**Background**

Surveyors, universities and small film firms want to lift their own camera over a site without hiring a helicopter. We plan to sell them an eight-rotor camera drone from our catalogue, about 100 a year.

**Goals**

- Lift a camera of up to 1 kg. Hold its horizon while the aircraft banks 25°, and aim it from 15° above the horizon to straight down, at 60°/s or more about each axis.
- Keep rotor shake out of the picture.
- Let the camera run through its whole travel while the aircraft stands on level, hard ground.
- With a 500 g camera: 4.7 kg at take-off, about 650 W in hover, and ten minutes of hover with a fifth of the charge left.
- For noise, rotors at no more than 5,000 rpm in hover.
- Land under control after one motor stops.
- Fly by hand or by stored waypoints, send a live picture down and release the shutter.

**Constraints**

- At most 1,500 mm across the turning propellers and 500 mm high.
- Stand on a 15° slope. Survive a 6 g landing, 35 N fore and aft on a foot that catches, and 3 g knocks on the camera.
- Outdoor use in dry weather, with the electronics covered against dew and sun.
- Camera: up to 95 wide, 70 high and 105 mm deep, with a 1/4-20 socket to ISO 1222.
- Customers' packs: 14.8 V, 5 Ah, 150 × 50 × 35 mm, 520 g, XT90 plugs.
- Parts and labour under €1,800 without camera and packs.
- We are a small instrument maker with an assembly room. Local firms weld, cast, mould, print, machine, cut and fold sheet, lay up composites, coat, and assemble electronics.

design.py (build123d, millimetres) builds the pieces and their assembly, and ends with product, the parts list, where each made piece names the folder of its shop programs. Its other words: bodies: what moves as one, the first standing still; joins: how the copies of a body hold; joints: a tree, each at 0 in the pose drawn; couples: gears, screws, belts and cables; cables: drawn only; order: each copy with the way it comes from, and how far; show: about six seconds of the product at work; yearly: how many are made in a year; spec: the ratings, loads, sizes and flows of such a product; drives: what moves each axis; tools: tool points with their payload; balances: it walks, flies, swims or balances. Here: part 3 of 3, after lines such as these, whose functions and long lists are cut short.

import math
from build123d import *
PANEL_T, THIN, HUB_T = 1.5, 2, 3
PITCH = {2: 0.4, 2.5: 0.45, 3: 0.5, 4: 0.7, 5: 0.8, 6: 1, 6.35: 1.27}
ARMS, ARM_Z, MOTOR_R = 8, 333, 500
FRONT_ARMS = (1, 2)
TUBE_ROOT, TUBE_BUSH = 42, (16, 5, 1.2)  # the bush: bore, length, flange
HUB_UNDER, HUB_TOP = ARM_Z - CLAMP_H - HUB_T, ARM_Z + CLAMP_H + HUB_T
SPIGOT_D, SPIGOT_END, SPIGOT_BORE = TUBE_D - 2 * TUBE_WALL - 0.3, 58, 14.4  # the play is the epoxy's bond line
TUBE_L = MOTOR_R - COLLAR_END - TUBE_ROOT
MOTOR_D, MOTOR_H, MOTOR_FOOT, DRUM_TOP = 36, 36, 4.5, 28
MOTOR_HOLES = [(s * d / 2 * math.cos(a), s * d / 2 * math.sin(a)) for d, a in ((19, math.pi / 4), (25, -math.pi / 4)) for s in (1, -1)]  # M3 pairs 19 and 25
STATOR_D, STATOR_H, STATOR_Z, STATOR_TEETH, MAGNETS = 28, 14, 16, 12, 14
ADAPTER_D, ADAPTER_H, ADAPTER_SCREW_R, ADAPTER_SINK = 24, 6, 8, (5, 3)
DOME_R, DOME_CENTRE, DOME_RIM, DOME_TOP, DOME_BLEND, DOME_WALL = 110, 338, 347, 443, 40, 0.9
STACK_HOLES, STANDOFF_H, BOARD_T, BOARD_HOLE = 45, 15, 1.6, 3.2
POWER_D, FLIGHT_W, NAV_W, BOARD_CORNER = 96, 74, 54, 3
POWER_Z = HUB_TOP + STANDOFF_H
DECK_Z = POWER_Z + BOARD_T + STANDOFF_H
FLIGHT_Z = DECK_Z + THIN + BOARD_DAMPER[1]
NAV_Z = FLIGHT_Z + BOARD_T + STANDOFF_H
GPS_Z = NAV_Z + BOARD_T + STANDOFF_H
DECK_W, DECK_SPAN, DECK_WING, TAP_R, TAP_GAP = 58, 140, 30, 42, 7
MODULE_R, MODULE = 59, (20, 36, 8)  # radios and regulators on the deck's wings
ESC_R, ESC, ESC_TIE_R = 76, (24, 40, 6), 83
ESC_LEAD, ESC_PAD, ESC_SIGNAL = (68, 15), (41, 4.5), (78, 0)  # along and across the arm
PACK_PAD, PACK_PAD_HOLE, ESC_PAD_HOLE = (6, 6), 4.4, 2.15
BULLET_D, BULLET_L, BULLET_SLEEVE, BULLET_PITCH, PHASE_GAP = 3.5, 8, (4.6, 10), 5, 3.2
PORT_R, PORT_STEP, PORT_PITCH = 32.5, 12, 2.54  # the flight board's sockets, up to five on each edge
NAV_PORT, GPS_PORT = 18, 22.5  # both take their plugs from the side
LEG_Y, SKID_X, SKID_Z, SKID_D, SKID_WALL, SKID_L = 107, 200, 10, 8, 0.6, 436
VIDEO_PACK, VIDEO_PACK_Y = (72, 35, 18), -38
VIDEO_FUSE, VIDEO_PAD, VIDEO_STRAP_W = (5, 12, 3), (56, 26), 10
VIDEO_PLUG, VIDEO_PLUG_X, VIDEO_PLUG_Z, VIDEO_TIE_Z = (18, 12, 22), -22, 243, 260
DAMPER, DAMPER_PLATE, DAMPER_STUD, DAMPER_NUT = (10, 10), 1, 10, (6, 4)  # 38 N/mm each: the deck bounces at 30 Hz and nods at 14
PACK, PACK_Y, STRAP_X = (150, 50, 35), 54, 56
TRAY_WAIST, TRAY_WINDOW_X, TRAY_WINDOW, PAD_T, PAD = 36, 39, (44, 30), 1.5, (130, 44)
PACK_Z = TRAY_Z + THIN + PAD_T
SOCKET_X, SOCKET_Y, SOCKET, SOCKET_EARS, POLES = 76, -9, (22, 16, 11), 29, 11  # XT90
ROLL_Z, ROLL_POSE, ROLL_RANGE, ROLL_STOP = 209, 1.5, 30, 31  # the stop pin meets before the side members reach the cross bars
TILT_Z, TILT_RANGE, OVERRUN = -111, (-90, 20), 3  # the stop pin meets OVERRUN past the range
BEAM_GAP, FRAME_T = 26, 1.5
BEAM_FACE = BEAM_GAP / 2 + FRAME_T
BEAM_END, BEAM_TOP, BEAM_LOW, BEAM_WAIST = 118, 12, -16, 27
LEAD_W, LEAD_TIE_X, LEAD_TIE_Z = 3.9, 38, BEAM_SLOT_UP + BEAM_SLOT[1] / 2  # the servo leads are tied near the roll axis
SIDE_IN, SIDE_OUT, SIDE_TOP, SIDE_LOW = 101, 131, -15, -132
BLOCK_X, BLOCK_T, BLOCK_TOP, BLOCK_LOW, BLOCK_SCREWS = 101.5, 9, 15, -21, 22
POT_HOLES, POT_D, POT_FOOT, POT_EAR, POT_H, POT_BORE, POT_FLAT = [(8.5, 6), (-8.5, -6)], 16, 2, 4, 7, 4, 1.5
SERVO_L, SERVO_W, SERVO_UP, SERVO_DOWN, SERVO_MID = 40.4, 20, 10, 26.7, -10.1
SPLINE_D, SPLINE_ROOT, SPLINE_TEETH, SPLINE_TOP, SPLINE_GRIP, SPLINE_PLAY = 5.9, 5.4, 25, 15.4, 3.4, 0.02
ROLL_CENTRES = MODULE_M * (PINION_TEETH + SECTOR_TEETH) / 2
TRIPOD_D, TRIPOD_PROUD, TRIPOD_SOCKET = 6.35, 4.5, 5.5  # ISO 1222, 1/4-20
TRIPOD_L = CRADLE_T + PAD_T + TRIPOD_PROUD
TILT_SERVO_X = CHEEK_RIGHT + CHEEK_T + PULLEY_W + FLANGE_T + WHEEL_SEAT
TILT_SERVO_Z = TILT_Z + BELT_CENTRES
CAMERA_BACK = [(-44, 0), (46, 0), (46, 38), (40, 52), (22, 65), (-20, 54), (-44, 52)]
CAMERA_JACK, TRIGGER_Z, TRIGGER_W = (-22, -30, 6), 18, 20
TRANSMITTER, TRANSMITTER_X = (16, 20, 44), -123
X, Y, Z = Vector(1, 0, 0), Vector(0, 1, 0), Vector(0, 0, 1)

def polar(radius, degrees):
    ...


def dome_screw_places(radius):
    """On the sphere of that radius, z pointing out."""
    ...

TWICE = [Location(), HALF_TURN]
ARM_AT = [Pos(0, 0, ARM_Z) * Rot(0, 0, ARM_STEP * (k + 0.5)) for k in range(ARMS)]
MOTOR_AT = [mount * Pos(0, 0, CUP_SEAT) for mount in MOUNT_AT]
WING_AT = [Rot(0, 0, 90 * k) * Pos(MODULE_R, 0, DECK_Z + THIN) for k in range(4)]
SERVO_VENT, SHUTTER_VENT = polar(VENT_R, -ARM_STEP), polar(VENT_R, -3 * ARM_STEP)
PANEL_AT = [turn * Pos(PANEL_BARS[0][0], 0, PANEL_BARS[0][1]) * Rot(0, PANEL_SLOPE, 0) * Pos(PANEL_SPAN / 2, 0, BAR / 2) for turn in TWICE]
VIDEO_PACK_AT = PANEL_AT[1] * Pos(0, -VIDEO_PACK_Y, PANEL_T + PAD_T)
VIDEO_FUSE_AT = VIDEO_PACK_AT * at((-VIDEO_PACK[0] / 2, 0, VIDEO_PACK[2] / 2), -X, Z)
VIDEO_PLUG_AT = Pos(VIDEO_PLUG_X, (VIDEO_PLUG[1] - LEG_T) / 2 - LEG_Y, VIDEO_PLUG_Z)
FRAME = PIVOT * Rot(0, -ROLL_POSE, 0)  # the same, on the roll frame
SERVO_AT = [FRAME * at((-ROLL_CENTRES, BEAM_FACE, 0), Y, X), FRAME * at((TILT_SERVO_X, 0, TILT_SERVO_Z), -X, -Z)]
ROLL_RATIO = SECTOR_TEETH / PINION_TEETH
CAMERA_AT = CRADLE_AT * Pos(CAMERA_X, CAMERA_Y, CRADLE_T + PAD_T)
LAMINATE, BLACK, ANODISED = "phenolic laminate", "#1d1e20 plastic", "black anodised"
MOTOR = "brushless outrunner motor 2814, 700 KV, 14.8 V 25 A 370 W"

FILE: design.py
SERVO = "hobby servo standard 55 g, digital, metal gears, 6 V 1 N m, 0.15 s per 60 degrees, stops removed for an outside potentiometer"
POT = "hollow-shaft potentiometer 5k linear, push-on 4 mm D bore"
GIMBAL_BUFFER = "rubber buffer mount 10 x 10 M4, one stud 10 mm and one tapped hole, 55 Shore A"
BOARD_BUFFER = "silicone gel mount 8 x 12 M3, two studs 8 mm, 0.6 N/mm"


def thread(d, start, end, male=False):
    return {"male": male, "d": d, "pitch": PITCH[d], "from": list(start), "to": list(end)}


def made(material, finish, *names):
    return {name: {"folder": name.lower().replace(" ", "_"), "material": material, "finish": finish} for name in names}


def standard(size, *names):
    return {name: {"bought": size, "material": "stainless steel", "finish": "stainless steel"} for name in names}


def unit(name, material, finish, grams, **more):
    return {"bought": name, "material": material, "finish": finish, "grams": grams, **more}


PIECES = {
    **made(LAMINATE, BLACK, "Lower plate", "Upper plate", "Dome ring", "Insulating deck", "Bridge", "Side panel", "Battery tray"),
    **made("PA6-GF30", "#26272a plastic", "Arm clamp", "Root saddle", "Motor mount"),
    **made("aluminium 7075-T6", ANODISED, "Leg", "Skid", "Roll sector", "Front frame", "Rear frame"),
    **made("aluminium 7075-T6", "#17181b paint", "Arm"),
    "Front arm": {"folder": "arm", "material": "aluminium 7075-T6", "finish": "#f0240c paint"},
    **made("aluminium 7075-T6", "aluminium", "Propeller adapter", "Cone washer"),
    **made("aluminium 6061-T6", ANODISED, "Gear bracket", "Damper ledge", "Cross bar", "Roll post", "Roll hub", "Beam spacer", "Bearing block", "Servo bar",
           "Cheek", "Gimbal plate", "Small pulley", "Large pulley"),
    **made("aluminium 5052-H32", ANODISED, "Camera tray"),
    **made("stainless steel 303", "stainless steel", "Drive axle", "Idle axle"),
    **made("alloy steel 42CrMo4", "zinc steel", "Roll axle"),  # bar as sold, quenched and tempered
    **made("brass C360", "brass", "Roll pinion"),
    **made("ASA", "#ff6a08 plastic", "Dome"),
    **made("PA12", BLACK, "Dome post"),
    **made("rubber EPDM", "black rubber", "Battery pad", "Video pad", "Camera pad"),
    **made("FR4", "green", "Distribution board", "Flight board", "Navigation board"),
    **standard("ISO4762 M2x10", "Potentiometer screw"),
    **standard("ISO4762 M2.5x8", "Adapter screw"),
    **standard("ISO4762 M3x25", "Ring bolt"),
    **standard("ISO7380 M3x35", "Clamp bolt"),

    **standard("ISO4762 M3x40", "Bracket bolt"),
    **standard("ISO7380 M3x5", "Ledge screw"),
    **standard("ISO7380 M3x6", "Motor screw"),
    "Dome screw": {"bought": "ISO7380 M3x6", "finish": "blackened steel"},
    **standard("ISO7380 M3x8", "Stack screw", "Panel screw", "Tray screw", "Socket screw", "Hub screw", "Beam screw", "Spline screw", "Side screw",
               "Tilt servo screw", "Cradle screw"),
    **standard("ISO7380 M3x10", "Panel bar screw", "Roll servo screw", "Pulley screw"),
    **standard("ISO7380 M3x12", "Gear bolt", "Bridge bolt", "Sector screw"),
    **standard("ISO7380 M4x6", "Damper screw"),
    **standard("ISO7380 M4x16", "Post screw"),
    **standard("ISO4026 M4x12", "Axle set screw"),
    **standard("ISO10511 M3", "Clamp nut", "Bracket nut", "Ring nut", "Gear nut", "Bridge nut"),
    **standard("ISO7040 M5", "Axle nut"),
    **standard("ISO7040 M6", "Propeller nut"),  # right-handed for both directions; the insert locks it
    **standard("TAPPING 2.9x6.5", "Mount screw"),
    "Dome insert": {"bought": "INSERT M3x4"},
    "Stop pin": unit("hardened dowel pin 4 m6 x 16, steel, ISO 8734", "hardened steel", "steel", 1.6),
    "Axle clip": unit("shaft circlip DIN 471 6 x 0.7, groove 5.7 x 0.8", "spring steel", "blackened spring steel", 0.14, flexible=True),
    "Tilt clip": unit("shaft circlip DIN 471 4 x 0.4, groove 3.8 x 0.5", "spring steel", "blackened spring steel", 0.04, flexible=True),
    "Motor base": unit(MOTOR, "aluminium 6061", ANODISED, 12, threads=[thread(3, (x, y, 0), (x, y, MOTOR_FOOT)) for x, y in MOTOR_HOLES]),
    "Motor stator": unit(MOTOR, "copper on silicon steel", "copper", 44),
    "Motor bearing": unit(MOTOR, "bearing steel", "steel", 1),
    "Motor drum": unit(MOTOR, "steel", "#2b2b2e paint", 32),
    "Motor cap": unit(MOTOR, "aluminium 6061", "#c9781a paint", 8,
                      threads=[thread(2.5, (*polar(ADAPTER_SCREW_R, 120 * k), MOTOR_H), (*polar(ADAPTER_SCREW_R, 120 * k), DRUM_TOP + 2)) for k in range(3)]),
    "Motor shaft": unit(MOTOR, "stainless steel", "steel", 4),
    "Propeller CCW": unit("propeller 13 x 4.5 inch, anticlockwise", "carbon-filled nylon", "#303236 plastic", 16),
    "Propeller CW": unit("propeller 13 x 4.5 inch, clockwise", "carbon-filled nylon", "#303236 plastic", 16),
    "Speed controller": unit("brushless speed controller 30 A, 14.8 V, with bullet sockets", "FR4 in a sleeve", "red plastic", 14),
    "Motor plug": unit("3.5 mm bullet plug 40 A, sleeved", "gilt brass", "yellow plastic", 0.8),
    "Arm bush": unit("open rubber bush for a 19 mm bore", "rubber EPDM", "black rubber", 0.7, flexible=True),
    **dict.fromkeys(("Hub grommet", "Skid grommet"), unit("rubber grommet for a 12 mm hole, 12 x 8, 3 mm panel", "rubber EPDM", "black rubber", 0.9, flexible=True)),
    "Controller tie": unit("cable tie 2.5 x 160, nylon, 80 N", "PA6", BLACK, 0.3, flexible=True),
    **dict.fromkeys(("Servo lead tie", "Video connector tie", "Transmitter tie"), unit("cable tie 2.5 x 100, nylon, 80 N", "PA6", BLACK, 0.2, flexible=True)),
    "Video battery strap": unit("hook-and-loop strap 10 x 180 with buckle", "nylon webbing", "black fabric", 1.5, flexible=True),
    "Standoff": unit("nylon hexagon standoff M3 x 15, female-female", "PA6", BLACK, 0.3, threads=[thread(3, (0, 0, 0), (0, 0, STANDOFF_H))]),
    "Stud standoff": unit("nylon hexagon standoff M3 x 15 + 8, male-female", "PA6", BLACK, 0.4,
                          threads=[thread(3, (0, 0, STANDOFF_H), (0, 0, STANDOFF_H - 8)), thread(3, (0, 0, 0), (0, 0, -8), True)]),
    "Board damper": unit(BOARD_BUFFER, "silicone", "grey rubber", 0.5, flexible=True),
    "Board damper stud": unit(BOARD_BUFFER, "zinc steel", "zinc steel", 0.7, threads=[thread(3, (0, 0, 0), (0, 0, -8), True)]),
    "Gimbal damper": unit(GIMBAL_BUFFER, "rubber CR", "black rubber", 0.7, flexible=True),
    "Gimbal damper plate": unit(GIMBAL_BUFFER, "zinc steel", "zinc steel", 1.5, threads=[thread(4, (0, 0, 0), (0, 0, -DAMPER_STUD), True)]),
    "Gimbal damper foot": unit(GIMBAL_BUFFER, "zinc steel", "zinc steel", 0.8, threads=[thread(4, (0, 0, 0), (0, 0, DAMPER_NUT[1]))]),
    "Satellite receiver": unit("GPS receiver module with patch aerial, 5 V 0.3 W", "FR4", BLACK, 16),
    "Servo regulator": unit("switching regulator 14.8 V to 6 V 5 A", "FR4 in a sleeve", "blue plastic", 10),
    "Logic regulator": unit("switching regulator 14.8 V to 5 V 5 A", "FR4 in a sleeve", "blue plastic", 10),
    "Radio receiver": unit("radio control receiver 2.4 GHz, 5 V 0.3 W", "ABS", "grey plastic", 7),
    "Telemetry radio": unit("telemetry radio 868 MHz, 5 V 0.5 W", "ABS", "grey plastic", 8),
    "Skid cap": unit("rubber end cap for 8 mm tube", "rubber EPDM", "black rubber", 0.4, flexible=True),
    "Flight battery": unit("lithium polymer battery 4S 14.8 V 5 Ah 25C", "lithium polymer cells in a sleeve", "#c01418 plastic", 520),
    "Battery strap": unit("hook-and-loop strap 20 x 250 with buckle", "nylon webbing", "black fabric", 4, flexible=True),
    "Battery socket": unit("XT90 panel socket 90 A", "PA6", BLACK, 8, threads=[thread(3, (x, 0, 0), (x, 0, -6)) for x in (SOCKET_EARS / 2, -SOCKET_EARS / 2)]),
    "Battery plug": unit("XT90 cable plug 90 A", "PA6", BLACK, 7),
    "Video battery": unit("lithium polymer battery 3S 11.1 V 0.8 Ah for the video link", "lithium polymer cells in a sleeve", "#1668c8 plastic", 70),
    "Video fuse": unit("in-line resettable fuse 1.1 A 16 V, sleeved", "polymer in a sleeve", BLACK, 0.4),
    "Video connector": unit("eight-pole keyed plug and socket 2 A", "PA6", "#0c7a6a plastic", 5),
    "Video transmitter": unit("video transmitter 5.8 GHz, 11.1 V 2 W, with stub aerial", "ABS", BLACK, 24),
    "Servo case": unit(SERVO, "pa6, glass-filled", BLACK, 53.8),
    "Servo output": unit(SERVO, "brass", "brass", 1.2, threads=[thread(3, (0, 0, SPLINE_TOP), (0, 0, SPLINE_TOP - 6))]),
    "Potentiometer body": unit(POT, "PBT", BLACK, 1.5),
    "Potentiometer rotor": unit(POT, "acetal", "grey plastic", 0.2),
    "Roll bearing outer ring": unit("flanged ball bearing F686 6 x 13 x 5", "stainless steel", "steel", 2.2),
    "Roll bearing inner ring": unit("flanged ball bearing F686 6 x 13 x 5", "stainless steel", "steel", 0.9),
    "Tilt bearing outer ring": unit("flanged ball bearing MF104 4 x 10 x 4", "stainless steel", "steel", 1.1),
    "Tilt bearing inner ring": unit("flanged ball bearing MF104 4 x 10 x 4", "stainless steel", "steel", 0.4),
    "Tilt belt": unit("timing belt HTD 3M, 3 mm pitch, 6 wide, endless, 225 long, 75 teeth", "rubber CR", "black rubber", 3, flexible=True),
    "Camera": unit("digital camera with zoom lens", "ABS", "#23252d plastic", 500, threads=[thread(TRIPOD_D, (0, 0, 0), (0, 0, TRIPOD_SOCKET))]),
    "Shutter trigger": unit("plug-in shutter trigger with opto-coupler input, 3.3 V 10 mA", "ABS", BLACK, 8),
    "Camera screw": unit("knurled tripod screw 1/4-20", "stainless steel", "blackened steel", 8, threads=[thread(TRIPOD_D, (0, 0, 0), (0, 0, -TRIPOD_L), True)]),
}


def copies(name, count=1, first=1):
    return [f"{name}-{k}" for k in range(first, first + count)]


def on_arm(k, name, each=1):
    return copies(name, each, each * k + 1)


PLAIN_ARMS = [k for k in range(ARMS) if k not in FRONT_ARMS]
TUBES = [f"Front arm-{FRONT_ARMS.index(k) + 1}" if k in FRONT_ARMS else f"Arm-{PLAIN_ARMS.index(k) + 1}" for k in range(ARMS)]
PROPELLERS = [f"Propeller {'CW' if k % 2 else 'CCW'}-{k // 2 + 1}" for k in range(ARMS)]
BELLS = [[f"Motor {part}-{k + 1}" for part in ("drum", "cap", "shaft")] for k in range(ARMS)]
STATORS = [[f"Motor base-{k + 1}", f"Motor stator-{k + 1}", *on_arm(k, "Motor bearing", 2)] for k in range(ARMS)]
MODULES = ["Servo regulator-1", "Radio receiver-1", "Logic regulator-1", "Telemetry radio-1"]
SIDEWAYS, UPWARD = FRAME.x_axis.direction, FRAME.z_axis.direction

# What stands on the rubber dampers counts as fixed to the airframe, and the belt as fixed to the roll frame
BODIES = {
    "airframe": [],
    **{f"rotor {k + 1}": [*BELLS[k], PROPELLERS[k], *on_arm(k, "Adapter screw", 3), *(f"{name}-{k + 1}" for name in ("Propeller adapter", "Cone washer", "Propeller nut"))]
       for k in range(ARMS)},
    "roll frame": [copy for name, count in (
        ("Roll hub", 1), ("Roll bearing outer ring", 2), ("Stop pin", 2), ("Front frame", 1), ("Rear frame", 1), ("Hub screw", 4), ("Beam spacer", 12), ("Beam screw", 4),
        ("Servo case", 2), ("Roll servo screw", 4), ("Potentiometer body", 2), ("Potentiometer screw", 4),
        ("Side screw", 28), ("Bearing block", 2), ("Tilt bearing outer ring", 2), ("Servo bar", 2), ("Tilt servo screw", 4),
        ("Tilt belt", 1), ("Servo lead tie", 1), ("Video transmitter", 1), ("Transmitter tie", 1)) for copy in copies(name, count)],
    "roll pinion": ["Servo output-1", "Roll pinion-1", "Spline screw-1"],
    "tilt pulley": ["Servo output-2", "Small pulley-1", "Spline screw-2"],
    "cradle": ["Large pulley-1", *copies("Pulley screw", 3), *copies("Cheek", 2), "Drive axle-1", "Idle axle-1", *copies("Tilt bearing inner ring", 2), "Potentiometer rotor-2",
               *copies("Tilt clip", 2), "Camera tray-1", *copies("Cradle screw", 4), "Camera pad-1", "Camera-1", "Shutter trigger-1", "Camera screw-1"],
}

JOINS = [
    # Buckled and closed by hook and loop, the flight packs' from underneath
    *[[strap, f"Flight battery-{k + 1}", "tie"] for k in range(2) for strap in on_arm(k, "Battery strap", 2)], ["Video battery strap-1", "Video battery-1", "tie"],
    ["Video connector tie-1", "Video connector-1", "tie"], ["Transmitter tie-1", "Video transmitter-1", "tie"],
    *[[f"Skid grommet-{k}", f"Leg-{k}", "snap"] for k in range(1, 5)],
    *[[grommet, plate, "snap"] for k, plate in enumerate(("Lower plate-1", "Upper plate-1")) for grommet in on_arm(k, "Hub grommet", 2)],
    *[[f"Arm bush-{k + 1}", TUBES[k], "press"] for k in range(ARMS)],
    *[[f"Skid {part}-{k + 1}", f"Skid-{k % 2 + 1}", "press"] for k in range(4) for part in ("grommet", "cap")],
    # Plugs are held by their sprung contacts and come out by hand
    *[[plug, f"Speed controller-{k + 1}", "press"] for k in range(ARMS) for plug in on_arm(k, "Motor plug", 3)],
    *[[f"Battery plug-{k}", f"Battery socket-{k}", "press"] for k in (1, 2)], ["Shutter trigger-1", "Camera-1", "press"],
    # Double-sided foam tape
    *[[f"Speed controller-{k}", "Upper plate-1", "glue"] for k in range(1, ARMS + 1)],
    *[[module, "Insulating deck-1", "glue"] for module in MODULES],
    ["Video fuse-1", "Video battery-1", "glue"], ["Video connector-1", "Bridge-2", "glue"], ["Video transmitter-1", "Front frame-1", "glue"],
    # Self-adhesive rubber
    *[[f"Battery pad-{k}", "Battery tray-1", "glue"] for k in (1, 2)], ["Video pad-1", "Side panel-2", "glue"], ["Camera pad-1", "Camera tray-1", "glue"],
    # Toughened epoxy on the abraded spigot; the two screws clock the mount and back the bond up
    *[[f"Motor mount-{k + 1}", TUBES[k], "glue"] for k in range(ARMS)],
    # Retaining compound; the inner rings slide on their axles
    *[[f"Roll bearing outer ring-{k}", "Roll hub-1", "glue"] for k in (1, 2)],
    *[[f"Tilt bearing outer ring-{k}", f"Bearing block-{k}", "glue"] for k in (1, 2)],
    *[[f"Dome insert-{k}", f"Dome post-{k}", "press"] for k in range(1, 5)],  # knurled and set hot
    ["Stop pin-1", "Roll hub-1", "press"], ["Stop pin-2", "Bearing block-1", "press"],
    ["Drive axle-1", "Cheek-1", "press"], ["Idle axle-1", "Cheek-2", "press"],
    ["Potentiometer rotor-1", "Roll axle-1", "press"], ["Potentiometer rotor-2", "Drive axle-1", "press"],
]


# ================================================================ Order of assembly

def put(names, way=None, travel=30):
    step = {"put": [names] if isinstance(names, str) else names}
    return step if way is None else {**step, "from": [round(v, 5) for v in way], "travel": travel}


def wrap(names, how):
    return {**put(names), "in_place": how}


def group(name, *steps):
    return {"group": name, "steps": list(steps)}


def from_both_faces(name, count, travel=20):
    return [put(copies(name, count), Y, travel), put(copies(name, count, count + 1), -Y, travel)]


def arch(k, out):
    """Two legs on their bridge, with a ledge each."""
    bolts, nuts = ([*on_arm(k, name, 2), *on_arm(k + 2, name, 2)] for name in ("Bridge bolt", "Bridge nut"))
    return group(f"arch {k + 1}", put(on_arm(k, "Bridge")), put(on_arm(k, "Leg", 2), -out), put(bolts, out), put(on_arm(k, "Damper ledge", 2), -out),
                 put(on_arm(k, "Ledge screw", 2), -out), put(nuts, -out))


# Screws in tapped metal get medium thread lock, except the dome's. Clamp nuts take 0.3 N m more than they need to run down, propeller nuts 2.5.
# The hub is built on a flat jig that holds the bolts upright and has a block under each motor mount.
# The bearing blocks are lined up on a 4 mm rod through both bearings, the cradle screws are tightened after the clips are on, and the tilt servo is slid up to tension its belt.
# With the camera levelled, each servo's centre and end points are stored in the flight board.
ORDER = [
    *[group(f"arm {k + 1}", put(TUBES[k]), put(on_arm(k, "Arm bush"), -ARM_AT[k].x_axis.direction),
            put(on_arm(k, "Motor mount"), ARM_AT[k].x_axis.direction, 45), put(on_arm(k, "Mount screw", 2), -Z),
            put(STATORS[k] + BELLS[k], Z), put(on_arm(k, "Motor screw", 4), -Z), put(on_arm(k, "Propeller adapter"), Z), put(on_arm(k, "Adapter screw", 3), Z))
      for k in range(ARMS)],
    group("upper deck", put("Upper plate-1"), put(copies("Hub grommet", 2, 3), Z), put(copies("Standoff", 4), Z), put(copies("Stack screw", 4), -Z),
          put(copies("Speed controller", ARMS), Z), wrap(copies("Controller tie", ARMS), "tied")),
    put("Lower plate-1"), put(copies("Hub grommet", 2), Z), put(copies("Battery socket", 2), -Z), put(copies("Socket screw", 4), Z),
    put(copies("Gear bracket", 2), -Z), put(copies("Bracket bolt", 8), -Z, 50), put(copies("Clamp bolt", 24), -Z, 50),
    put(copies("Root saddle", ARMS), Z, 50), put(copies("Arm clamp", ARMS), Z, 50),
    *[put(f"@arm {k + 1}", Z, 80) for k in range(ARMS)],
    put(copies("Arm clamp", 2 * ARMS, ARMS + 1), Z, 60), put("@upper deck", Z, 60), put(copies("Clamp nut", 24), Z), put(copies("Bracket nut", 8), Z),
    put(copies("Dome post", 4), Z), *[put(f"Dome insert-{k + 1}", place.z_axis.direction) for k, place in enumerate(dome_screw_places(DOME_R))],
    put("Dome ring-1", Z), put(copies("Ring bolt", 8), Z, 40),
    *[{**put(on_arm(k, "Ring nut", 2)), "path": [[0, 0, -8], [*polar(30, 90 * k), 0]]} for k in range(4)],
    *[{**put(on_arm(k, "Motor plug", 3)), "path": [list(-(BULLET_L + 2) * ARM_AT[k].x_axis.direction), [0, 0, 50]]} for k in range(ARMS)],
    put("Distribution board-1", Z), put(copies("Stud standoff", 4), Z), put("Insulating deck-1", Z),
    *[put([f"Board damper-{k + 1}", *on_arm(k, "Board damper stud", 2)], Z) for k in range(4)],
    put(MODULES, Z), put("Flight board-1", Z), put(copies("Standoff", 4, 5), Z), put("Navigation board-1", Z), put(copies("Stud standoff", 4, 5), Z),
    put("Satellite receiver-1", Z), put(copies("Stack screw", 4, 5), Z),
    group("roll hub", put("Roll hub-1"), put(["Roll bearing outer ring-1", "Roll bearing inner ring-1"], Y), put(["Roll bearing outer ring-2", "Roll bearing inner ring-2"], -Y),
          put("Stop pin-1", Y)),
    group("drive cheek", put("Cheek-1"), put("Large pulley-1", SIDEWAYS), put(copies("Pulley screw", 3), -SIDEWAYS), put("Drive axle-1", SIDEWAYS)),
    group("idle cheek", put("Cheek-2"), put("Idle axle-1", -SIDEWAYS)),
    group("drive block", put("Bearing block-1"), put(["Tilt bearing outer ring-1", "Tilt bearing inner ring-1"], -SIDEWAYS), put("Stop pin-2", -SIDEWAYS)),
    group("idle block", put("Bearing block-2"), put(["Tilt bearing outer ring-2", "Tilt bearing inner ring-2"], SIDEWAYS)),
    group("tilt servo", put(["Servo case-2", "Servo output-2"]), put(copies("Servo bar", 2), SIDEWAYS), put(copies("Tilt servo screw", 4), -SIDEWAYS),
          put("Small pulley-1", -SIDEWAYS), put("Spline screw-2", -SIDEWAYS)),
    group("gimbal", put("Front frame-1"), put("@roll hub", -Y), put(copies("Hub screw", 2), Y), put(["Servo case-1", "Servo output-1"], Y, 40),
          put(copies("Beam spacer", 4), -Y), put(copies("Roll servo screw", 4), Y), put("Roll pinion-1", Y), put("Spline screw-1", Y),
          put(copies("Beam spacer", 6, 5), -Y), put("@drive block", -Y), put("@idle block", -Y), put("@tilt servo", -Y), put(copies("Side screw", 12), Y),
          put("Rear frame-1", -Y), put(copies("Side screw", 12, 15) + copies("Hub screw", 2, 3) + copies("Beam screw", 4), -Y),
          put("@drive cheek", -SIDEWAYS, 40), put("@idle cheek", SIDEWAYS), put("Tilt clip-1", SIDEWAYS), put("Tilt clip-2", -SIDEWAYS),
          put(["Potentiometer body-2", "Potentiometer rotor-2"], SIDEWAYS), put(copies("Potentiometer screw", 2, 3), SIDEWAYS),
          put(copies("Beam spacer", 2, 11), SIDEWAYS), put(copies("Side screw", 2, 13), Y), put(copies("Side screw", 2, 27), -Y),
          put("Video transmitter-1", -SIDEWAYS), wrap("Transmitter tie-1", "tied"),
          wrap("Tilt belt-1", "threaded"),  # endless: looped over the drive cheek and flexed onto its pulleys
          put("Camera tray-1", -UPWARD), put(copies("Cradle screw", 4), -UPWARD), put("Camera pad-1", UPWARD)),
    group("roll post", put("Roll post-1"), put("Roll axle-1", -Y), put("Axle set screw-1", -X), put("Roll sector-1", Y), put("Sector screw-1", Y), put("Axle nut-1", Y)),
    group("deck", put("Gimbal plate-1"), *[put([f"Gimbal damper{part}-{k + 1}" for part in ("", " plate", " foot")], -Z) for k in range(4)],
          put("@roll post", -Z, 40), put(copies("Post screw", 2), Z), put("Battery tray-1", Z), put(copies("Tray screw", 5), Z), put(copies("Battery pad", 2), Z),
          put("@gimbal", -Y, 140), put("Axle clip-1", -Y), put(["Potentiometer body-1", "Potentiometer rotor-1"], -Y), put(copies("Potentiometer screw", 2), -Y)),
    arch(0, Y), arch(1, -Y),
    group("landing gear", put("@arch 1"), put(copies("Cross bar", 4), -Y), put(copies("Panel bar screw", 4), Y), put("@arch 2", -Y), put(copies("Panel bar screw", 4, 5), -Y),
          *[put(names, place.z_axis.direction) for k, place in enumerate(PANEL_AT) for names in (on_arm(k, "Side panel"), on_arm(k, "Panel screw", 4))],
          *from_both_faces("Skid grommet", 2), put(copies("Skid", 2), Y, SKID_L), *from_both_faces("Skid cap", 2),
          put("Video connector-1", Y), wrap("Video connector tie-1", "tied"), put("@deck", Z, 300), put(copies("Damper screw", 4), -Z)),
    put("@landing gear", -Z, 60), *from_both_faces("Gear bolt", 2), put(copies("Gear nut", 2), -Y, 10), put(copies("Gear nut", 2, 3), Y, 10),
    group("video pack", put("Video battery-1"), put("Video fuse-1", VIDEO_FUSE_AT.z_axis.direction)),
    *[put(name, PANEL_AT[1].z_axis.direction) for name in ("Video pad-1", "@video pack")], wrap("Video battery strap-1", "threaded"), wrap("Servo lead tie-1", "tied"),
    {**put("Camera-1"), "path": [[0, 0, 3], [0, 160, 0]]}, put("Camera screw-1", -UPWARD, 15), put("Shutter trigger-1", SIDEWAYS, 15),
    put("Dome-1", Z, 100), *[put(f"Dome screw-{k + 1}", place.z_axis.direction) for k, place in enumerate(dome_screw_places(DOME_R))],
    put(PROPELLERS, Z), put(copies("Cone washer", ARMS), Z), put(copies("Propeller nut", ARMS), Z),
    put("Flight battery-1", X, 200), put("Flight battery-2", -X, 200), wrap(copies("Battery strap", 4), "threaded"),
    *[{**put(f"Battery plug-{k}"), "path": [[0, 10 * side, 0], [0, 0, -12], [120 * side, 0, 0]]} for k, side in ((1, 1), (2, -1))],
]


# ================================================================ Cables

def run(place, *points, body="airframe"):
    """Points of a cable, each (position, direction) in that place's coordinates."""
    turn = Location((0, 0, 0), place.orientation)
    return [[body, [round(v, 2) for v in (place * Pos(*point)).position], [round(v, 3) for v in (turn * Pos(*way)).position.normalized()]] for point, way in points]


def cable(d, colour, *runs):
    return {"d": d, "finish": f"{colour} rubber", "through": [point for part in runs for point in part]}


def cores(d, colours, apart, *runs):
    """A flat lead: its cores side by side along the direction apart."""
    step = Vector(apart).normalized() * d
    return [cable(d, colour, [[body, [round(v, 2) for v in Vector(point) + step * (k - (len(colours) - 1) / 2)], way] for part in runs for body, point, way in part])
            for k, colour in enumerate(colours)]


def port(edge, step):
    """A socket of the flight board: edge 0 is +x, then anticlockwise."""
    spot = (Rot(0, 0, 90 * edge) * Pos(PORT_R, step * PORT_STEP)).position
    return round(spot.X, 2), round(spot.Y, 2)


def esc_port(k):
    return (k + 1) // 2 % 4, -1 if k % 2 else 1


HERE = Location()
POWER_TOP, FLIGHT_TOP, NAV_TOP = POWER_Z + BOARD_T, FLIGHT_Z + BOARD_T, NAV_Z + BOARD_T
LEAD_Y = (LEAD_W - BEAM_GAP) / 2
SERVO_END = SERVO_MID + SERVO_L / 2  # where its leads leave
MODULE_TOP = DECK_Z + THIN + MODULE[2]
TILT_PORT, ROLL_PORT, LINK_PORT, SENSE_PORT, SHUTTER_PORT = (0, -2), (3, 2), (3, -2), (1, 2), (2, 2)
MODULE_LEADS = [("black", "red"), ("black", "red", "white"), ("black", "red"), ("black", "red", "white", "yellow")]
SERVO_PINS = {"black": -1, "red": 0, "white": 1}  # ground, 6 V and signal, from the socket's middle pin


def arm_cables(k):
    top, plug = HUB_TOP - ARM_Z, ESC_R - ESC[0] / 2 - BULLET_SLEEVE[1]
    level, lid, pad = top + ESC[2] / 2, top + ESC[2], POWER_TOP - ARM_Z
    hand = -1 if k % 2 else 1  # red and blue cross in the arm of each clockwise rotor
    phases = [cable(3, colour, run(ARM_AT[k], ((MOTOR_R - MOTOR_D / 2 + 0.6, hand * y, -0.7), -X), ((MOTOR_R - SPIGOT_END, hand * y, 0), -X),
                                   *[((TUBE_ROOT + share * TUBE_L, side * y, y), -X) for share, side in ((0.6, -1), (0.3, 1)) if hand < 0], ((TUBE_ROOT, y, 0), -X),
                                   ((TUBE_ROOT - level / 2, y, level / 2), Z), ((TUBE_ROOT, y, level), X), ((plug, y * BULLET_PITCH / PHASE_GAP, level), X)))
              for y, colour in ((-PHASE_GAP, "red"), (0, "black"), (PHASE_GAP, "blue"))]
    supply = [cable(2.6, colour, run(ARM_AT[k], ((ESC_PAD[0], side * ESC_PAD[1], pad), Z), ((54, side * 10, pad + 11), (1, side * 0.4, 0)), ((ESC_LEAD[0], side * ESC_LEAD[1], lid), -Z)))
              for side, colour in ((1, "red"), (-1, "black"))]
    signal = cores(1.2, ("brown", "orange"), ARM_AT[k].y_axis.direction,
                   run(ARM_AT[k], ((*ESC_SIGNAL, lid), Z), ((ESC_SIGNAL[0], 0, 52), Z), ((52, 0, FLIGHT_TOP + 18 - ARM_Z), -X)), run(HERE, ((*port(*esc_port(k)), FLIGHT_TOP), -Z)))
    return [*phases, *supply, *signal]


def battery_cables(turn):
    """From a pack's end in a slack bow to its plug, and from the socket up through the hub to the distribution board."""
    z, end, leads = HUB_UNDER - SOCKET[2] / 2, PACK[0] / 2, []
    for side, colour in ((-1, "red"), (1, "black")):
        x, pad = SOCKET_X + side * POLES / 2, (-side * PACK_PAD[0], -PACK_PAD[1])
        leads += [cable(4.5, colour, run(turn, ((end, PACK_Y + 15 + 3 * side, PACK_Z + 20), X), ((end + 19 + 3 * side, PACK_Y - 3, PACK_Z + 25), (0, -1, 0.4)),
                                         ((x, SOCKET_Y + 1.5 * SOCKET[1], z), -Y))),
                  cable(4.5, colour, run(turn, ((x, SOCKET_Y - SOCKET[1] / 2, z), -Y), ((57 + 2 * side, -36 - 3 * side, z), -X),
                                         ((pad[0] + 22, -25 - 4 * side, z + 2), (-1, 0.8, 0.3)), ((*pad, HUB_TOP - HUB_T), Z), ((*pad, POWER_Z), Z)))]
    return leads


def servo_drop(shift):
    """From the flight board down through the hub, and in a free loop over the rear pack to the tie on the beam: 205 long, where full roll asks 140."""
    x, y = (v + shift for v in SERVO_VENT)
    level = (LEAD_TIE_Z + BEAM_TOP) / 2 - 0.6 * shift
    return run(HERE, ((x - 13, y + 13, FLIGHT_TOP + 18), (1, -1, 0)), ((x, y, FLIGHT_TOP - 2), -Z), ((x, y, HUB_UNDER), -Z),
               ((x + 12, y, HUB_UNDER - 7), X), ((88, y + 6, 298), (1, 0.3, -0.9)), ((120 + shift, -34, 261), (0.25, 0.4, -1))) + run(
        FRAME, ((104, LEAD_Y + 3, level + 8), (-1, 0.1, -0.5)), ((70, LEAD_Y, level), -X), ((LEAD_TIE_X, LEAD_Y, level), -X), body="roll frame")


def servo_lead(socket, colours, *runs):
    """A flat three-core lead, split at its plug so that each core rises from its own pin."""
    edge, step = socket
    place = Rot(0, 0, 90 * edge) * Pos(PORT_R, step * PORT_STEP, FLIGHT_TOP)
    lead = cores(LEAD_W / 3, colours, (-0.3, -1, 0), *runs)
    for core, colour, side in zip(lead, colours, (-1, 0, 1)):
        core["through"] = run(place, ((0, SERVO_PINS[colour] * PORT_PITCH, 0), Z), ((side * math.copysign(PORT_PITCH, step), 0, 8), Z)) + core["through"]
    return lead


CABLES = [
    *[lead for k in range(ARMS) for lead in arm_cables(k)],
    *[lead for turn in TWICE for lead in battery_cables(turn)],
    *[cable(1.6, colour, run(turn, ((TAP_R, side * TAP_GAP / 2, POWER_TOP), Z), ((TAP_R, side * TAP_GAP / 2, MODULE_TOP), Z),
                             (((TAP_R + MODULE_R) / 2, side * 7, MODULE_TOP + 9), (1, side * 0.4, 0)), ((MODULE_R, side * 10, MODULE_TOP), -Z)))
      for turn in TWICE for side, colour in ((-1, "red"), (1, "black"))],
    *[core for k in range(4) for core in cores(1.4, MODULE_LEADS[k], WING_AT[k].y_axis.direction, run(
        Rot(0, 0, 90 * k), ((MODULE_R, 0, MODULE_TOP), Z), (((MODULE_R + PORT_R) / 2, 0, FLIGHT_TOP + 16), -X), ((PORT_R, 0, FLIGHT_TOP), -Z)))],
    *[cable(1.2, colour, run(HERE, ((side * TAP_GAP / 2, TAP_R, POWER_TOP), Z), ((side * TAP_GAP / 2, TAP_R, FLIGHT_TOP), Z), ((-12, 39 + side, FLIGHT_TOP + 19), -X),
                             ((port(*SENSE_PORT)[0] + side * 1.27, PORT_R, FLIGHT_TOP), -Z))) for side, colour in ((1, "red"), (-1, "black"))],
    *cores(1, ("black", "red", "white", "yellow"), X,
           run(HERE, ((*port(*LINK_PORT), FLIGHT_TOP), Z), ((*port(*LINK_PORT), NAV_TOP + 2), Z), ((-14, -41, NAV_TOP + 13), (1, -1, 0)), ((-3, -45, NAV_TOP + 8), (0.5, 0, -1)),
               ((0, -NAV_W / 2 - 8, NAV_TOP + 3), Y), ((0, -NAV_PORT - 3, NAV_TOP + 3), Y), ((0, -NAV_PORT, NAV_TOP), -Z))),
    *cores(1, ("black", "red", "white", "yellow"), -X,
           run(HERE, ((0, NAV_PORT, NAV_TOP), Z), ((0, NAV_PORT + 3, NAV_TOP + 3), Y), ((0, GPS_PORT + 10, NAV_TOP + 3), Y), ((0, GPS_PORT + 17, GPS_Z - 4), Z),
               ((0, GPS_PORT + 10, GPS_Z + BOARD_T + 2), -Y), ((0, GPS_PORT + 2.5, GPS_Z + BOARD_T + 2), -Y))),
    *servo_lead(TILT_PORT, ("black", "red", "white"), servo_drop(1.1),
           run(FRAME, ((LEAD_TIE_X - 8, -8, 3), -Z), ((LEAD_TIE_X, -6, -2), X), ((118, -6, -2), X), ((TILT_SERVO_X + SERVO_DOWN + 1, -6, -28), -Z),
               ((TILT_SERVO_X + SERVO_DOWN + 1, -6, TILT_SERVO_Z - SERVO_END - 1), -Z), ((TILT_SERVO_X + SERVO_DOWN - 3, -6, TILT_SERVO_Z - SERVO_END - 5), -X),
               ((TILT_SERVO_X + SERVO_DOWN - 7, -6, TILT_SERVO_Z - SERVO_END), Z), body="roll frame")),
    *servo_lead(ROLL_PORT, ("white", "black", "red"), servo_drop(-1.1),
           run(FRAME, ((16, -8, 13), -X), ((-14, -5, 13), -X), ((-21, -5, 5), -Z), ((-25, -5, 0.8), -X), ((SERVO_END - ROLL_CENTRES, -5, 0.8), -X), body="roll frame")),
    *cores(1, ("black", "brown", "red"), Y,
           run(FRAME, ((0, -BEAM_FACE - 4, POT_D / 2), Z), ((-9, -BEAM_FACE, 15), (-1, 0.8, 0)), ((-20, -9.5, 4), -Z), ((-25, -9.5, -0.8), -X),
               ((SERVO_END - ROLL_CENTRES, -9.5, -0.8), -X), body="roll frame")),
    *[cable(1.3, colour, run(FRAME, ((BLOCK_X + BLOCK_T + 4, y, TILT_Z + POT_D / 2), Z), ((123, y, -86), (1, 0, 0.8)), ((135, y, TILT_SERVO_Z - SERVO_END), Z), body="roll frame"))
      for y, colour in ((-1.5, "orange"), (0, "red"), (1.5, "yellow"))],
    cable(1.3, "red", run(VIDEO_FUSE_AT, ((0, -13, 0), (0, 1, 0.5))), run(VIDEO_FUSE_AT, ((0, -VIDEO_FUSE[1] / 2, VIDEO_FUSE[2] / 2), Y))),
    *[cable(1.3, colour, start,
            run(Pos(shift, shift, shift / 2), ((-132, -84, 265), (0.6, -1, 0)), ((-116, -100, 243), (0.2, 0, -1)), ((-96, -100, 233), (1, 0, 0.3)), ((-62, -100, 241), (1, 0, 0.25))),
            run(VIDEO_PLUG_AT, ((-VIDEO_PLUG[0] / 2, 2 * shift, 5), X)))
      for colour, shift, start in (("black", 0.5, run(VIDEO_PACK_AT, ((-VIDEO_PACK[0] / 2, 10, 5), -X))),
                                   ("red", -0.5, run(VIDEO_FUSE_AT, ((0, VIDEO_FUSE[1] / 2, VIDEO_FUSE[2] / 2), (0, 1, 0.4)))))],
    *cores(1.2, ("black", "red", "black"), (0.7, 1, 0), run(VIDEO_PLUG_AT, ((0, VIDEO_PLUG[1] / 2, 9), Y)), run(HERE, ((-4, -26, 252), (0.2, 1, 0))),
          run(FRAME, ((-22, 0, 14), -Z), ((-22, 0, -5), -Z), ((-31, 0, -13.5), -X), ((-92, 0, -13.5), -X), ((-120, 0, -44), -Z),
              ((TRANSMITTER_X, 0, SIDE_LOW + TRANSMITTER[2]), -Z), body="roll frame")),
    cable(4, "black", run(VIDEO_PLUG_AT, ((3, 0, 0), (0.3, 0, -1))), run(HERE, ((2, -121, 189), (0.1, -0.1, -1)), ((-8, -111, 102), (-0.25, 0.3, -1))),
          run(CAMERA_AT, ((CAMERA_JACK[0] - 2, -62, -1), (-0.3, 1, 0)), (CAMERA_JACK, Y), body="cradle")),
    cable(2, "black", run(HERE, ((*port(*SHUTTER_PORT), FLIGHT_TOP), Z)),
          run(Pos(*SHUTTER_VENT), ((12, 15, FLIGHT_TOP + 18), (-1, -1.3, 0)), ((0, 0, FLIGHT_TOP - 2), -Z), ((0, 0, HUB_UNDER + 1), -Z), ((6, -6, HUB_UNDER - 7), (1, -1, 0))),
          run(VIDEO_PLUG_AT, ((-3, 20, HUB_UNDER - 7 - VIDEO_PLUG_Z), (0.5, -1, 0)), ((0, 5, VIDEO_PLUG[2] + 28), -Z), ((0, 0, VIDEO_PLUG[2]), -Z))),
    cable(2, "black", run(VIDEO_PLUG_AT, ((3, 4, 0), (0.3, 0, -1))), run(HERE, ((3, -117, 189), (0.1, -0.1, -1)), ((-2, -111, 115), (0, 0.2, -1))),
          run(CAMERA_AT, ((34, -62, TRIGGER_Z + 4), (0.6, 1, -0.3)), ((CAMERA_BACK[1][0] + 6, -TRIGGER_W / 2, TRIGGER_Z + 6), Y), body="cradle")),
]


def spin(turns):
    return {f"rotor {k + 1}": (-360 if k % 2 else 360) * turns for k in range(ARMS)}


product = {
    "name": "Octocopter camera drone",
    "yearly": 100,
    "pieces": PIECES,
    "bodies": BODIES,
    "joins": JOINS,
    "joints": [
        *[{"name": f"rotor {k + 1}", "type": "hinge", "on": "airframe", "moves": f"rotor {k + 1}", "at": list((MOTOR_AT[k] * Pos(0, 0, STATOR_Z)).position), "axis": [0, 0, 1]}
          for k in range(ARMS)],
        # With the aircraft on its feet, aerial, cradle and camera clear the ground through the whole roll and tilt
        {"name": "roll", "type": "hinge", "on": "airframe", "moves": "roll frame", "at": [0, 0, ROLL_Z], "axis": [0, 1, 0], "range": [ROLL_POSE - ROLL_RANGE, ROLL_POSE + ROLL_RANGE]},
        {"name": "roll servo", "type": "hinge", "on": "roll frame", "moves": "roll pinion", "at": list((SERVO_AT[0] * Pos(0, 0, SERVO_UP)).position), "axis": [0, 1, 0]},
        {"name": "tilt", "type": "hinge", "on": "roll frame", "moves": "cradle", "at": list((FRAME * Pos(0, 0, TILT_Z)).position), "axis": list(SIDEWAYS), "range": list(TILT_RANGE)},
        {"name": "tilt servo", "type": "hinge", "on": "roll frame", "moves": "tilt pulley", "at": list((SERVO_AT[1] * Pos(0, 0, SERVO_UP)).position), "axis": list(SIDEWAYS)},
    ],
    "couples": [
        {"follows": "roll servo", "drive": "roll", "ratio": ROLL_RATIO, "between": ["Roll pinion-1", "Roll sector-1"]},
        {"follows": "tilt servo", "drive": "tilt", "between": ["Small pulley-1", "Large pulley-1"], "belt": "Tilt belt-1"},
    ],
    "drives": [  # each servo gives 0.33 N m steadily, 1 at stall, and 400 degrees a second
        # 8000 rpm is the limit in a fast climb; in still air the propeller takes the peak torque at about 7000 and lifts 17 N
        *[{"joint": f"rotor {k}", "by": [f"Motor stator-{k}", f"Motor drum-{k}"], "rated": 0.2, "peak": 0.3, "speed": 48000} for k in range(1, ARMS + 1)],
        {"joint": "roll", "by": ["Servo case-1", "Servo output-1"], "rated": 1.5, "peak": 3, "speed": 80},
        {"joint": "tilt", "by": ["Servo case-2", "Servo output-2"], "rated": 0.75, "peak": 2, "speed": 178},
    ],
    "tools": [{"on": "Camera tray-1", "at": list((CAMERA_AT * Pos(0, 0, -PAD_T)).position), "payload_kg": 1}],  # the camera as drawn is half of it
    "balances": True,  # it flies

    # 14.8 V, 60 A in hover and 180 A at most: two packs, each by an XT90 plug and 6 mm2 leads to the distribution board.
    #   On that board each pack has a 100 A fuse, a diode switch and a current sensor.
    #   Each rotor, 22.5 A at its peak torque: a 30 A fuse on the board, 1.5 mm2 pair to its 30 A controller, three bullets, 1.5 mm2 phases in the arm; a signal lead from the flight board.
    #   Two phases are swapped on each clockwise rotor. No encoder or brake.
    # 5 V, 5 A: a 5 A fuse, the logic regulator, the flight board; from its sockets to radio receiver, telemetry radio, navigation board and satellite receiver.
    #   The telemetry radio's four cores carry data both ways: waypoints, settings and the gimbal's trim come in by it.
    #   Shutter, 3.3 V 10 mA: a two-core lead from the flight board through the green connector to the trigger's opto-coupler.
    # 6 V, 5 A: a 5 A fuse, the servo regulator, the flight board's servo rail; a three-core lead to each servo, 2 A each; each potentiometer is wired to its servo.
    # Plugs at the flight board: Molex MicroClasp 2.0 (3 A) for 5 V, Micro-Fit 3.0 (5 A) for 6 V, KK 254 for all others; ground, the black or brown core, is pin 1 on each
    # 11.1 V, 0.2 A: video battery through its fuse and the green connector, where it unplugs, to the video transmitter; the camera's lead joins there.
    # No stop button: disarming by radio stops the rotors, and pulling the XT90 plugs isolates them.
    # The sense pair, data and ground, brings each pack's volts and amps: the flight board holds each plug to 90 A and sounds the low-voltage alarm.
    "cables": CABLES,
    "order": ORDER,
    "show": [
        {"move": {**spin(4), "tilt": -90}, "seconds": 2, "steady": True},
        {"move": {**spin(7), "tilt": -30, "roll": 20}, "seconds": 1.5, "steady": True},
        {"move": {**spin(10), "tilt": 15, "roll": -17}, "seconds": 1.5, "steady": True},
        {"move": {**spin(12), "tilt": 0, "roll": 0}, "seconds": 1, "steady": True},
    ],
    # In laminate and aluminium it takes off at 5.7 kg with its cables and hovers eight minutes at about 900 W; full thrust is 2.4 times its weight.
    "spec": {"grams": 4700, "volts": 14.8, "watts": 650, "run_hours": 0.17, "use": "outdoor", "rpm": 5000,
             "loads": [{"on": "Motor mount-1", "newtons": 17, "way": [0, 0, 1]},  # full thrust
                       *[{"on": "Leg-1", "newtons": newtons, "way": way, "at": [SKID_X, LEG_Y, 0]} for newtons, way in ((85, [0, 0, 1]), (35, [0, 1, 0]))],  # a 6 g landing; a foot that catches
                       {"on": "Camera tray-1", "newtons": 35, "way": [0, 0, -1]}, {"on": "Camera tray-1", "newtons": 35, "way": [0, 1, 0]}]},  # cradle and payload at 3 g
}
